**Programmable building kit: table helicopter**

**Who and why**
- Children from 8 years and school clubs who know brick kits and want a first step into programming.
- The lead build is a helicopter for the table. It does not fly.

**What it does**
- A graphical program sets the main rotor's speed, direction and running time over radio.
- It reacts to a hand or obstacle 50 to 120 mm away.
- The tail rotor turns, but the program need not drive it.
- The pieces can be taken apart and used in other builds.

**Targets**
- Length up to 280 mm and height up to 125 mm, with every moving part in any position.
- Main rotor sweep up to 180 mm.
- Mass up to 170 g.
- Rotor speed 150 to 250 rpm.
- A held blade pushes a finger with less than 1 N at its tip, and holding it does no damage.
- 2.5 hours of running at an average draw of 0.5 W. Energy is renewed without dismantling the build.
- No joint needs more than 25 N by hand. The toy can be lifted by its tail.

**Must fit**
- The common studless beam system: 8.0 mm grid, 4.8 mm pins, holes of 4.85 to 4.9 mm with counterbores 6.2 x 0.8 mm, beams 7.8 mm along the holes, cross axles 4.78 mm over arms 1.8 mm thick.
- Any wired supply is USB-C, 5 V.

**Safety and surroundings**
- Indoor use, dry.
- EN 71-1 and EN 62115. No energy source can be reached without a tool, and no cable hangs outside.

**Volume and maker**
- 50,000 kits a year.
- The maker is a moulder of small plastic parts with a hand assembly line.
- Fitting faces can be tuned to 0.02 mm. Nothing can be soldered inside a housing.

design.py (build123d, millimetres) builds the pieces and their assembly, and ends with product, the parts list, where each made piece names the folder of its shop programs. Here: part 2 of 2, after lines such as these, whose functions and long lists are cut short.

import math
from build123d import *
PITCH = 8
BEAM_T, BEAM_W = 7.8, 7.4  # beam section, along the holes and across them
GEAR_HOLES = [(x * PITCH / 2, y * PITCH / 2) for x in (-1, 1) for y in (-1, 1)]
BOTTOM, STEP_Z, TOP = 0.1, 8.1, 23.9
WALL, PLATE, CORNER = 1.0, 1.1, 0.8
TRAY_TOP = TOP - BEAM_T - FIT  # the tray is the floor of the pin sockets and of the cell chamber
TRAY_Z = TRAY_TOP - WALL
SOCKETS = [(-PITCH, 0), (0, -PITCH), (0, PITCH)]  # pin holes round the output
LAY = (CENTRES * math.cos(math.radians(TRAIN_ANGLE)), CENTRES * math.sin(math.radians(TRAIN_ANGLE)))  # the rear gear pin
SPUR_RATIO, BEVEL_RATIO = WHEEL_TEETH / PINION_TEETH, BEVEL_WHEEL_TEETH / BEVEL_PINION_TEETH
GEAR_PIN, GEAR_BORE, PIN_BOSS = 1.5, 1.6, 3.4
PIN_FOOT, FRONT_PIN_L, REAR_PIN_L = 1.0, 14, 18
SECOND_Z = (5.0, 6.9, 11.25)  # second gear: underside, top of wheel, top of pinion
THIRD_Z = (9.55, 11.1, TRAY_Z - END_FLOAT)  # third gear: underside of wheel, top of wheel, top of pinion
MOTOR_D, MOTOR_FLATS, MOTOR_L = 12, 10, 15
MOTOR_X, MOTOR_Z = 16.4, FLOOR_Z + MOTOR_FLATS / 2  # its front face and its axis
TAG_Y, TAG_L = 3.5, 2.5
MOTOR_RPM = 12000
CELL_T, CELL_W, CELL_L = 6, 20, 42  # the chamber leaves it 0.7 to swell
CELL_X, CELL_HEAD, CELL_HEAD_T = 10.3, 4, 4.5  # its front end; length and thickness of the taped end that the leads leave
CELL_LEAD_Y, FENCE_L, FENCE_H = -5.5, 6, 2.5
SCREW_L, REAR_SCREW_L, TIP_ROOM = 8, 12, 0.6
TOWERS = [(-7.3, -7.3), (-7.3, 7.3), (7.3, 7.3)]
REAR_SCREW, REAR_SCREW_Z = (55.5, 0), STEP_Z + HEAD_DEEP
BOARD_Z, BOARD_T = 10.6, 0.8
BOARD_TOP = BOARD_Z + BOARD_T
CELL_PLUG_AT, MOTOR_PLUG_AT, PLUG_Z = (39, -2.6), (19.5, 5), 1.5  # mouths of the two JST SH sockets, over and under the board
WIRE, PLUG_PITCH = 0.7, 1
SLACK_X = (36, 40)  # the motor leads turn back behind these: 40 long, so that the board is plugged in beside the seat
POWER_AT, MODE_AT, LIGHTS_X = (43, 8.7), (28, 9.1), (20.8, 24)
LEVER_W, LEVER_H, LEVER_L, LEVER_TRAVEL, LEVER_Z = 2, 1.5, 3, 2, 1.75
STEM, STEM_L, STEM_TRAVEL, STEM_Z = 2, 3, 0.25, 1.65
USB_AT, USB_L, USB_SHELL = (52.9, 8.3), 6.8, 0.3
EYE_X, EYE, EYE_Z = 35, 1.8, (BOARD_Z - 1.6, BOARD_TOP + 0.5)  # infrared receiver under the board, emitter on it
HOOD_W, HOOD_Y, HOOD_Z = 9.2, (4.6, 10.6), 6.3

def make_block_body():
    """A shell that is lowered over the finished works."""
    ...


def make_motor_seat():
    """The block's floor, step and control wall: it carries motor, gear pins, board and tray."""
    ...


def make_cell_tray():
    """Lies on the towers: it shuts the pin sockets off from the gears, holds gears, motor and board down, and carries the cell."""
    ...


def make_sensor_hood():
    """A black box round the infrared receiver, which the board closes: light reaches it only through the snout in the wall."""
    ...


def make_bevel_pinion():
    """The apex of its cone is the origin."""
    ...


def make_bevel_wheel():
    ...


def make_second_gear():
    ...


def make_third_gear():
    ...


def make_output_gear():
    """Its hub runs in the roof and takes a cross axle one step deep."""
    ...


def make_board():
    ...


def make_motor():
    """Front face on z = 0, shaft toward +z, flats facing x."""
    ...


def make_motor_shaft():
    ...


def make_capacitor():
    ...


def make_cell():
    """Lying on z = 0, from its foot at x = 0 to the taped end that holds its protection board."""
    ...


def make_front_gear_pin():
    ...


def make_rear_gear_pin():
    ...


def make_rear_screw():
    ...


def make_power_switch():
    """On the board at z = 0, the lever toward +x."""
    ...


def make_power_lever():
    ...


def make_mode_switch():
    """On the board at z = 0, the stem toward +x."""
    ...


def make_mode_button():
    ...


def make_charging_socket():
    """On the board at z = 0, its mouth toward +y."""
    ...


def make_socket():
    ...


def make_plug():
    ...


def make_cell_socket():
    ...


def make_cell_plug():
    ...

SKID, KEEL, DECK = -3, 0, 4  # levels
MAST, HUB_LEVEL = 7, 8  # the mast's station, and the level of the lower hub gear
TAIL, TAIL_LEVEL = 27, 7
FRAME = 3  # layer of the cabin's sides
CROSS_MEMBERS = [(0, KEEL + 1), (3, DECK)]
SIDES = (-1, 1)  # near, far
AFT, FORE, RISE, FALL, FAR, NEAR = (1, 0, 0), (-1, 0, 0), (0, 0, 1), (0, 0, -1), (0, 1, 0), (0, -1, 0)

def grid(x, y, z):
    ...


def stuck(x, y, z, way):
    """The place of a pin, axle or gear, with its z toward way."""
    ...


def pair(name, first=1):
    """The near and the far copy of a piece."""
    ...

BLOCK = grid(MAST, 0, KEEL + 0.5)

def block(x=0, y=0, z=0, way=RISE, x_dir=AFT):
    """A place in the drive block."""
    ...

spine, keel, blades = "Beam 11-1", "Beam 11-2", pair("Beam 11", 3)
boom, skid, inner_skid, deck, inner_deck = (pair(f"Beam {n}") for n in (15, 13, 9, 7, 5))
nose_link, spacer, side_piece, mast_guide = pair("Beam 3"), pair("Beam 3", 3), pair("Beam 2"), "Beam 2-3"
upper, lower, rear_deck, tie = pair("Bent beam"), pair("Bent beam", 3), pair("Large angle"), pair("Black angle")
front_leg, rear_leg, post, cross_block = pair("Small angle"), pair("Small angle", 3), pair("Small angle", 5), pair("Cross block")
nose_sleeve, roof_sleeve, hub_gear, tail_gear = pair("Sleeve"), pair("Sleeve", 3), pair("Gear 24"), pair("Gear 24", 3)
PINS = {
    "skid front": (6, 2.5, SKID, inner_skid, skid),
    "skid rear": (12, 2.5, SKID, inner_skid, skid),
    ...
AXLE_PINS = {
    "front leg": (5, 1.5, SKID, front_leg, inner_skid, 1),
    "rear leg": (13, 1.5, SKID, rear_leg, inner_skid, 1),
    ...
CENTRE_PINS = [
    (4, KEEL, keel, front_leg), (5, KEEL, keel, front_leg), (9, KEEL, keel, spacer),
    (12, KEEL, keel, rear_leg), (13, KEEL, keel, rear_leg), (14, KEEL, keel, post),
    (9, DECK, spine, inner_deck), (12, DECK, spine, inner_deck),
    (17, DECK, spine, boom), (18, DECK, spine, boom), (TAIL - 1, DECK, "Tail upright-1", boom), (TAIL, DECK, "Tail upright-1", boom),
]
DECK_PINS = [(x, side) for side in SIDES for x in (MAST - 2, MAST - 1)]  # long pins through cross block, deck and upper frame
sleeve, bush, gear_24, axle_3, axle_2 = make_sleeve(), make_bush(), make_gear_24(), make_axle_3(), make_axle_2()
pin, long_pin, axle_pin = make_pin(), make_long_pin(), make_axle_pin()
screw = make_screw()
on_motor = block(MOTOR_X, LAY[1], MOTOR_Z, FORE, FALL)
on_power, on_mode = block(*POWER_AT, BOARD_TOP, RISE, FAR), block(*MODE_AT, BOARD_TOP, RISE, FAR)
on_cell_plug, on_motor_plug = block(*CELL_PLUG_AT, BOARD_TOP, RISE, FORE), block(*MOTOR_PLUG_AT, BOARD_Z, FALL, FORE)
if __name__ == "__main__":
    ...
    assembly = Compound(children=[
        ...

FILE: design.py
        *[stuck(x, 0, z, FAR) * axle_3 for x, z in CROSS_MEMBERS],  # Axle 3
        *[stuck(0, 2 * s, KEEL, FAR) * axle_3 for s in SIDES],  # Axle 3
        stuck(TAIL, 0, TAIL_LEVEL, FAR) * axle_3,  # Axle 3-5
        *[stuck(8, (FRAME + 0.5) * s, DECK, FAR) * axle_2 for s in SIDES],  # Axle 2
        *[stuck(x, y * s, z, FAR) * pin for x, y, z, *_ in PINS.values() for s in SIDES],  # Pin
        *[stuck(x, -0.5, z, FAR) * long_pin for x, z, *_ in CENTRE_PINS],  # Long pin
        *[stuck(x, 1.5 * s, DECK, (0, s, 0)) * long_pin for x, s in DECK_PINS],  # Long pin
        *[Pos(x, y) * stuck(MAST, 0, HUB_LEVEL + 0.5, RISE) * long_pin for x, y in GEAR_HOLES],  # Long pin
        stuck(8, -0.5, KEEL, FAR) * long_pin,  # Black long pin-1
        *[stuck(x, y * s, z, (0, s * out, 0)) * axle_pin for x, y, z, _, _, out in AXLE_PINS.values() for s in SIDES],  # Axle pin
        *[block(x, y, 3 * PITCH, FALL) * axle_pin for x, y in SOCKETS],  # Axle pin
        *[stuck(15, 1.5 * s, DECK - 1, (0, s, 0)) * axle_pin for s in SIDES],  # Tan axle pin
        block() * make_block_body(),  # Block body-1
        block() * make_motor_seat(),  # Motor seat-1
        block() * make_cell_tray(),  # Cell tray-1
        block() * make_sensor_hood(),  # Sensor hood-1
        on_motor * make_motor(),  # Motor-1
        on_motor * make_motor_shaft(),  # Motor shaft-1
        block(MOTOR_X + MOTOR_L + TAG_L - 0.3, LAY[1], MOTOR_Z, FAR) * make_capacitor(),  # Capacitor-1
        block(*LAY, MOTOR_Z, AFT, FALL) * make_bevel_pinion(),  # Bevel pinion-1
        block(*LAY) * make_bevel_wheel(),  # Bevel wheel-1
        block() * make_second_gear(),  # Second gear-1
        block(*LAY) * make_third_gear(),  # Third gear-1
        block() * make_output_gear(),  # Output gear-1
        block(0, 0, PIN_FOOT) * make_front_gear_pin(),  # Front gear pin-1
        block(*LAY, PIN_FOOT) * make_rear_gear_pin(),  # Rear gear pin-1
        block(CELL_X, 0, TRAY_TOP) * make_cell(),  # Cell-1
        block(0, 0, BOARD_Z) * make_board(),  # Board-1
        on_power * make_power_switch(),  # Power switch-1
        on_power * make_power_lever(),  # Power lever-1
        on_mode * make_mode_switch(),  # Mode switch-1
        on_mode * make_mode_button(),  # Mode button-1
        block(*USB_AT, BOARD_TOP) * make_charging_socket(),  # Charging socket-1
        on_cell_plug * make_cell_socket(),  # Cell socket-1
        on_cell_plug * make_cell_plug(),  # Cell plug-1
        on_motor_plug * make_socket(),  # Socket-1
        on_motor_plug * make_plug(),  # Plug-1
        *[block(x, y, TRAY_Z - PLATE, FALL) * screw for x, y in TOWERS],  # Screw
        block(*REAR_SCREW, REAR_SCREW_Z, FALL) * make_rear_screw(),  # Rear screw-1
    ])


    # ---- Who holds whom
    def both(kind, table, key):
        """The near and the far pin of one row of a table."""
        return pair(kind, 2 * list(table).index(key) + 1)

    def pins(*keys, sides=SIDES):
        return [both("Pin", PINS, key)[s] for key in keys for s in sides]

    def axle_pins(*keys, sides=SIDES):
        return [both("Axle pin", AXLE_PINS, key)[s] for key in keys for s in sides]

    def centre_pins(*pairs):
        return [f"Long pin-{k}" for k, row in enumerate(CENTRE_PINS, 1) if row[3] in pairs]

    def deck_pins(side):
        return [f"Long pin-{k}" for k, (_, s) in enumerate(DECK_PINS, len(CENTRE_PINS) + 1) if s == side]

    hub_pins = [f"Long pin-{len(CENTRE_PINS) + len(DECK_PINS) + k}" for k in (1, 2, 3, 4)]
    block_pins = [f"Axle pin-{2 * len(AXLE_PINS) + k}" for k in (1, 2, 3)]
    on_block = [mast_guide, *cross_block.values()]
    tan_pin, nose_axle, side_axle = pair("Tan axle pin"), pair("Axle 3", 3), pair("Axle 2")

    # A pin's snap is a detent: a ramped lip of 0.18 that a child pulls out with about 20 N, against the model's 1.3 N of weight
    # A long pin snaps into its two outer layers; the middle one is shut in between them and held by the ribs' friction
    # An axle's press is the grip of its hole's two springy flats, 5 to 12 N by hand; the arms carry the torque
    joins = []
    for s in SIDES:
        for key, (*_, inner, outer) in PINS.items():
            joins += [[both("Pin", PINS, key)[s], piece[s], "snap"] for piece in (inner, outer)]
        for key, (*_, gripping, snapping, _) in AXLE_PINS.items():
            copy = both("Axle pin", AXLE_PINS, key)[s]
            joins += [[copy, gripping[s], "press"], [copy, snapping[s], "snap"]]
        for copy in deck_pins(s):
            joins += [[copy, piece[s], "snap"] for piece in (cross_block, upper)]
        joins += [[tan_pin[s], post[s], "press"], [tan_pin[s], rear_deck[s], "snap"], ["Black long pin-1", spacer[s], "snap"],
                  ["Axle 3-1", nose_sleeve[s], "press"], ["Axle 3-2", roof_sleeve[s], "press"], ["Axle 3-5", tail_gear[s], "press"],
                  [nose_axle[s], "Nose connector-1", "press"], [nose_axle[s], upper[s], "press"],
                  [side_axle[s], upper[s], "press"], [side_axle[s], side_piece[s], "press"]]
    for k, (*_, beside) in enumerate(CENTRE_PINS, 1):
        joins += [[f"Long pin-{k}", piece, "snap"] for piece in beside.values()]
    for copy in hub_pins:
        joins += [[copy, piece, "snap"] for piece in hub_gear.values()]
    for copy, piece in zip(block_pins, on_block):
        joins += [[copy, piece, "press"], [copy, "Block body-1", "snap"]]
    joins += [
        ["Axle 3-1", "Bush-1", "press"], ["Axle 3-2", "Bush-2", "press"],
        ["Axle 6-1", "Output gear-1", "press"], ["Axle 6-1", "Gear 24-1", "press"], ["Motor shaft-1", "Bevel pinion-1", "press"],
        ["Front gear pin-1", "Motor seat-1", "press"], ["Rear gear pin-1", "Motor seat-1", "press"],
        ["Capacitor-1", "Motor-1", "solder"], ["Plug-1", "Socket-1", "press"], ["Cell plug-1", "Cell socket-1", "press"],
        *[[copy, "Board-1", "solder"] for copy in ("Power switch-1", "Mode switch-1", "Charging socket-1", "Socket-1", "Cell socket-1")],
        ["Cell-1", "Cell tray-1", "glue"],  # by double-sided tape
    ]

    # ---- Order of assembly. Motor and cell come with their leads and plugs on; nothing is soldered in the housing
    def put(copies, way=None, travel=20):
        step = {"put": [copies] if isinstance(copies, str) else list(copies)}
        return step | {"from": way, "travel": travel} if way else step

    def each_side(copies, travel=20):
        """The near and then the far copies, each from its own side."""
        return [put(copies(s), (0, s, 0), travel) for s in SIDES]

    def cross_member(name, number, sleeves):
        return {"group": f"{name} member", "steps": [
            put(f"Axle 3-{number}"), put(f"Bush-{number}", NEAR), *each_side(sleeves.get),
            *each_side(lambda s: axle_pins(name, sides=[s]))]}

    order = [
        # the drive block, at the factory
        {"group": "motor", "steps": [put(["Motor-1", "Motor shaft-1"]), put("Bevel pinion-1", FORE, 8), put("Capacitor-1", AFT, 8)]},
        {"group": "board", "steps": [
            put("Board-1"), put(["Power switch-1", "Power lever-1"], RISE, 8), put(["Mode switch-1", "Mode button-1"], RISE, 8),
            put(["Charging socket-1", "Cell socket-1"], RISE, 8), put("Socket-1", FALL, 8), put("Plug-1", AFT, 4)]},
        {"group": "tray", "steps": [put("Cell tray-1"), put("Cell-1", RISE)]},
        {"group": "block", "steps": [
            put("Motor seat-1"), put(["Front gear pin-1", "Rear gear pin-1"], RISE), put("Bevel wheel-1", RISE), put("@motor", RISE),
            put("Second gear-1", RISE), put("Third gear-1", RISE), put("Output gear-1", RISE), put("Sensor hood-1", RISE),
            put("@board", RISE), put("Cell plug-1", AFT, 4), put("@tray", RISE), put("Block body-1", RISE, 30),
            put(["Screw-1", "Screw-2", "Screw-3", "Rear screw-1"], FALL, 25),
            put(block_pins, RISE), put(on_block[1:], RISE), put(mast_guide, RISE)]},
        # the helicopter, by the child, from the centre plane outward
        {"group": "boom", "steps": [
            put(spine), put(centre_pins(inner_deck) + centre_pins(boom)[:2], NEAR), put(inner_deck[1], FAR), put(boom[1], FAR),
            put("Tail upright-1", NEAR), put(centre_pins(boom)[2:], NEAR), put(inner_deck[-1], NEAR), put(boom[-1], NEAR),
            *each_side(lambda s: pins("deck middle", "deck rear", "angle front", "angle corner", sides=[s])),
            put("Axle 3-5", NEAR, 30), *each_side(tail_gear.get)]},
        cross_member("nose", 1, nose_sleeve),
        cross_member("roof", 2, roof_sleeve),
        {"group": "chin", "steps": [
            put("Nose connector-1"), *each_side(nose_axle.get), *each_side(nose_link.get), *each_side(lambda s: pins("nose", sides=[s]))]},
        put(keel), put([*centre_pins(front_leg, spacer, rear_leg, post), "Black long pin-1"], NEAR),
        *each_side(lambda s: [front_leg[s], spacer[s], rear_leg[s], post[s]]),
        *each_side(lambda s: [*axle_pins("front leg", "rear leg", sides=[s]), *pins("tie foot", "angle foot", sides=[s]), tan_pin[s]]),
        *each_side(inner_skid.get), *each_side(lambda s: pins("skid front", "skid rear", sides=[s])), *each_side(skid.get),
        put(rear_deck[1], FAR), put("@boom", NEAR, 40), put(rear_deck[-1], NEAR),
        put("@block", FORE, 90),
        *each_side(deck_pins), *each_side(deck.get), *each_side(tie.get),
        *each_side(lambda s: pins("deck front", "tie head", sides=[s])),
        put(upper[1], FAR), put(lower[1], FAR), put("@chin", NEAR, 70), put("@nose member", NEAR, 70), put("@roof member", NEAR, 70),
        put(upper[-1], NEAR), put(lower[-1], NEAR),
        *each_side(lambda s: [side_axle[s], *axle_pins("side piece", sides=[s])]), *each_side(side_piece.get),
        put("Axle 6-1", RISE, 30), put(hub_gear[-1], RISE), put(hub_pins, RISE), put(blades[-1], RISE), put(blades[1], RISE), put(hub_gear[1], RISE),
    ]

    # ---- Electrics
    # Supply: one lithium pouch cell, 3.3 to 4.2 V, 0.4 Ah, with protection board and thermistor - three leads - plug (JST SH, 1 A) - resettable fuse
    # (holds 0.35 A, trips at 0.75) - transistor Q1, which the power switch turns on.
    # Charging, in the built model: USB-C socket J1, 5 V - charger U3, 0.2 A, which reads the thermistor - cell. Meanwhile the controller leaves the motor off.
    # Rail VM, 3.7 V: bridge Q3 to Q6 (2 A) over shunt R7 - plug J2 (JST SH, 1 A) - motor leads (28 AWG) - motor, pulsed to 3 V, 0.1 A running.
    # The controller's comparator ends each pulse at 0.6 A in start, stall and reversal; a motor that stays there for half a second is switched off.
    # Rail VCC, 3.3 V, 30 mA, from VM through regulator U4: radio module, status light, infrared receiver and mode button. VM feeds the emitter, 25 mA at 38 kHz.
    # At 0.6 A from a spent cell VM is still 2.7 V; the receiver needs 2.5 and the radio module 1.8.
    # There is no brake, encoder or fan. The power switch is the stop: it cuts both rails.
    def lead(colour, *points):
        return {"d": WIRE, "finish": f"{colour} plastic", "through": [["airframe", BLOCK + Vector(*at), way] for at, way in points]}

    def cell_lead(pole, colour):
        """From the cell's taped end down through the tray's notch, and forward over the board into its plug."""
        x, high, low = CELL_X + CELL_L, TRAY_TOP + CELL_HEAD_T / 2, BOARD_TOP + PLUG_Z
        y, loop = CELL_LEAD_Y + pole * PLUG_PITCH, (high - low) / 2
        return lead(colour, ((x, y, high), AFT), ((x + 1, y, high), AFT), ((x + 1 + loop, y, low + loop), FALL), ((x + 1, y, low), FORE),
                    ((CELL_PLUG_AT[0] + 2, CELL_PLUG_AT[1] + pole * PLUG_PITCH, low), FORE))

    def motor_lead(side, turn, low, colour):
        """From a tag round a loop under the board, forward under the sensor's hood, and up into its plug."""
        x, tag, y = MOTOR_X + MOTOR_L + TAG_L, LAY[1] + side * TAG_Y, MOTOR_PLUG_AT[1] - side * PLUG_PITCH / 2
        return lead(colour, ((x, tag, MOTOR_Z), AFT), ((turn, tag, (MOTOR_Z + low) / 2 + 0.3), AFT), ((turn + (y - tag) / 2, (tag + y) / 2, low), FAR),
                    ((turn, y, low), FORE), ((EYE_X - HOOD_W / 2 + 1, y, low), FORE), ((MOTOR_PLUG_AT[0] + 2, y, BOARD_Z - PLUG_Z), FORE))

    cables = [
        *[cell_lead(pole, colour) for pole, colour in zip((-1, 0, 1), ("red", "black", "white"))],
        motor_lead(-1, SLACK_X[0], MOTOR_Z - 0.8, "blue"), motor_lead(1, SLACK_X[1], MOTOR_Z - 2.6, "yellow"),
    ]

    WHITE, BLUE, RED, BLACK = "#f4f4f2 plastic", "#0f5bd0 plastic", "#d8221a plastic", "#242424 plastic"
    GREY, DARK_GREY, TAN, NATURAL = "#b4b4b4 plastic", "#58585a plastic", "#bfa980 plastic", "#ece8dc plastic"
    ABS, ACETAL, NYLON = "ABS", "acetal (POM)", "PA6"
    MOTOR = "small brushed DC motor N20, 3 V, 12000 rpm, stall 0.8 A and 1.6 mN m, D-cut shaft"
    POWER_SWITCH = "slide switch, SPDT, side lever, 8.5 x 3.5 x 3.5, pins at 2.5, 50 V 0.3 A"  # both switches are of a common kind, with no maker's type
    MODE_SWITCH = "tactile switch 4.5 x 3.3, side push, long stem, through-hole, 1.6 N"

    def moulded(name, material, finish, shape=None):
        return {name: {"folder": (shape or name).lower().replace(" ", "_"), "material": material, "finish": finish}}

    def turning(name, x, y, z, axis=RISE):
        return {"name": name, "type": "hinge", "on": "airframe", "moves": name, "at": BLOCK + Vector(x, y, z), "axis": axis}

    product = {
        "name": "Programmable beam kit, helicopter build",
        "yearly": 50000,
        "pieces": {
            **moulded("Beam 15", ABS, WHITE), **moulded("Beam 13", ABS, BLUE), **moulded("Beam 11", ABS, BLUE),
            **moulded("Beam 9", ABS, BLUE), **moulded("Beam 7", ABS, BLUE), **moulded("Beam 5", ABS, BLUE),
            **moulded("Beam 3", ABS, RED), **moulded("Beam 2", ABS, BLACK), **moulded("Bent beam", ABS, WHITE),
            **moulded("Large angle", ABS, BLUE), **moulded("Small angle", ABS, RED), **moulded("Black angle", ABS, BLACK, "Small angle"),
            **moulded("Tail upright", ABS, RED), **moulded("Cross block", ABS, BLUE), **moulded("Sleeve", ABS, RED),
            **moulded("Bush", ABS, BLACK), **moulded("Nose connector", ABS, RED), **moulded("Gear 24", ACETAL, DARK_GREY),
            **moulded("Axle 6", ACETAL, BLACK), **moulded("Axle 3", ACETAL, GREY), **moulded("Axle 2", ACETAL, RED),
            **moulded("Pin", ACETAL, BLACK), **moulded("Long pin", ACETAL, BLUE), **moulded("Black long pin", ACETAL, BLACK, "Long pin"),
            **moulded("Axle pin", ACETAL, BLUE), **moulded("Tan axle pin", ACETAL, TAN, "Axle pin"),
            **moulded("Block body", ABS, WHITE), **moulded("Motor seat", ABS, WHITE), **moulded("Cell tray", ABS, WHITE),
            **moulded("Sensor hood", ABS, BLACK), **moulded("Bevel pinion", NYLON, NATURAL), **moulded("Bevel wheel", ACETAL, NATURAL),
            **moulded("Second gear", NYLON, NATURAL), **moulded("Third gear", ACETAL, NATURAL), **moulded("Output gear", NYLON, NATURAL),
            "Board": {"folder": "board", "material": "FR4", "finish": "green"},
            "Motor": {"bought": MOTOR, "material": "steel", "finish": "zinc steel", "grams": 4.9},
            "Motor shaft": {"bought": MOTOR, "material": "steel", "finish": "steel", "grams": 0.11},
            "Capacitor": {"bought": "ceramic capacitor 100 nF 50 V, axial", "material": "ceramic", "finish": "#d9a520 plastic", "grams": 0.1},
            "Front gear pin": {"bought": f"gear shaft {GEAR_PIN} x {FRONT_PIN_L}, hardened and ground, one end knurled", "material": "steel", "finish": "steel", "grams": 0.2},
            "Rear gear pin": {"bought": f"gear shaft {GEAR_PIN} x {REAR_PIN_L}, hardened and ground, one end knurled", "material": "steel", "finish": "steel", "grams": 0.25},
            "Cell": {"bought": "lithium polymer pouch cell 602040, 3.7 V, 400 mAh, with protection board and 10k thermistor, three leads",
                     "material": "aluminium", "finish": "#c8c8cc plastic", "grams": 9},
            "Screw": {"bought": f"TAPPING 2x{SCREW_L}"},
            "Rear screw": {"bought": f"TAPPING 2x{REAR_SCREW_L}"},
            "Power switch": {"bought": POWER_SWITCH, "material": "zinc steel", "finish": "zinc steel", "grams": 0.24},
            "Power lever": {"bought": POWER_SWITCH, "material": "pom", "finish": "black plastic", "grams": 0.04},
            "Mode switch": {"bought": MODE_SWITCH, "material": "pa6", "finish": "zinc steel", "grams": 0.1},
            "Mode button": {"bought": MODE_SWITCH, "material": "pom", "finish": "black plastic", "grams": 0.02},
            "Socket": {"bought": "JST SH socket SM02B-SRSS, 2 poles, 1 A", "material": "pa6", "finish": NATURAL, "grams": 0.06},
            "Plug": {"bought": "JST SH plug SHR-02V, 2 poles, 1 A", "material": "pa6", "finish": WHITE, "grams": 0.04},
            "Cell socket": {"bought": "JST SH socket SM03B-SRSS, 3 poles, 1 A", "material": "pa6", "finish": NATURAL, "grams": 0.08},
            "Cell plug": {"bought": "JST SH plug SHR-03V, 3 poles, 1 A", "material": "pa6", "finish": WHITE, "grams": 0.05},
            "Charging socket": {"bought": "USB-C socket GCT USB4125, 6 poles, for power only, 5 V 3 A", "material": "steel", "finish": "nickel", "grams": 0.5},
        },
        "bodies": {
            "airframe": [keel],
            "main rotor": ["Output gear-1", "Axle 6-1", *hub_gear.values(), *blades.values(), *hub_pins],
            "tail rotor": ["Axle 3-5", *tail_gear.values()],
            "third gear": ["Third gear-1"],
            "second gear": ["Second gear-1"],
            "bevel wheel": ["Bevel wheel-1"],
            "motor": ["Motor shaft-1", "Bevel pinion-1"],
            "power lever": ["Power lever-1"],
            "mode button": ["Mode button-1"],
        },
        "joins": joins,
        "joints": [
            turning("main rotor", 0, 0, TOP),
            {"name": "tail rotor", "type": "hinge", "on": "airframe", "moves": "tail rotor", "at": grid(TAIL, 0, TAIL_LEVEL), "axis": FAR},
            turning("third gear", *LAY, THIRD_Z[1]),
            turning("second gear", 0, 0, SECOND_Z[1]),
            turning("bevel wheel", *LAY, MOTOR_Z),
            turning("motor", MOTOR_X, LAY[1], MOTOR_Z, AFT),
            {"name": "power", "type": "slide", "on": "airframe", "moves": "power lever", "at": BLOCK + Vector(*POWER_AT, BOARD_TOP + LEVER_Z), "axis": FORE, "range": [0, LEVER_TRAVEL]},
            {"name": "mode", "type": "slide", "on": "airframe", "moves": "mode button", "at": BLOCK + Vector(*MODE_AT, BOARD_TOP + STEM_Z), "axis": NEAR, "range": [0, STEM_TRAVEL]},
        ],
        "couples": [
            {"follows": "third gear", "drive": "main rotor", "ratio": -SPUR_RATIO, "between": ["Third gear-1", "Output gear-1"]},
            {"follows": "second gear", "drive": "third gear", "ratio": -SPUR_RATIO, "between": ["Second gear-1", "Third gear-1"]},
            {"follows": "bevel wheel", "drive": "second gear", "ratio": -SPUR_RATIO, "between": ["Bevel wheel-1", "Second gear-1"]},
            {"follows": "motor", "drive": "bevel wheel", "ratio": BEVEL_RATIO, "between": ["Bevel pinion-1", "Bevel wheel-1"]},
        ],
        # the motor gives 2 mN m an ampere, x 56 x 0.62 for four meshes: peak at the bridge's limit of 0.6 A, rated at 0.2 A
        "drives": [{"joint": "main rotor", "by": ["Motor-1", "Motor shaft-1"], "rated": 0.014, "peak": 0.041,
                    "speed": round(6 * MOTOR_RPM / (BEVEL_RATIO * SPUR_RATIO ** 3)), "brake": False}],
        "tools": [{"on": blades[1], "at": grid(MAST + 0.5, 9.5, HUB_LEVEL + 1) + Vector(0, BEAM_W / 2), "payload_kg": 0}],
        "cables": cables,
        "order": order,
        "show": [
            {"move": {"power": LEVER_TRAVEL}, "seconds": 0.4},
            {"move": {"mode": STEM_TRAVEL}, "seconds": 0.2},
            {"move": {"mode": 0}, "light": True, "seconds": 0.2},
            {"move": {"main rotor": 1080, "tail rotor": 720}, "seconds": 3, "steady": True},
            {"move": {"main rotor": 0, "tail rotor": 1440}, "seconds": 3, "steady": True},
        ],
        "spec": {"size": [232.7, 159.4, 111.6], "grams": 150, "volts": 3.7, "watts": 0.5, "run_hours": 2.5},
    }
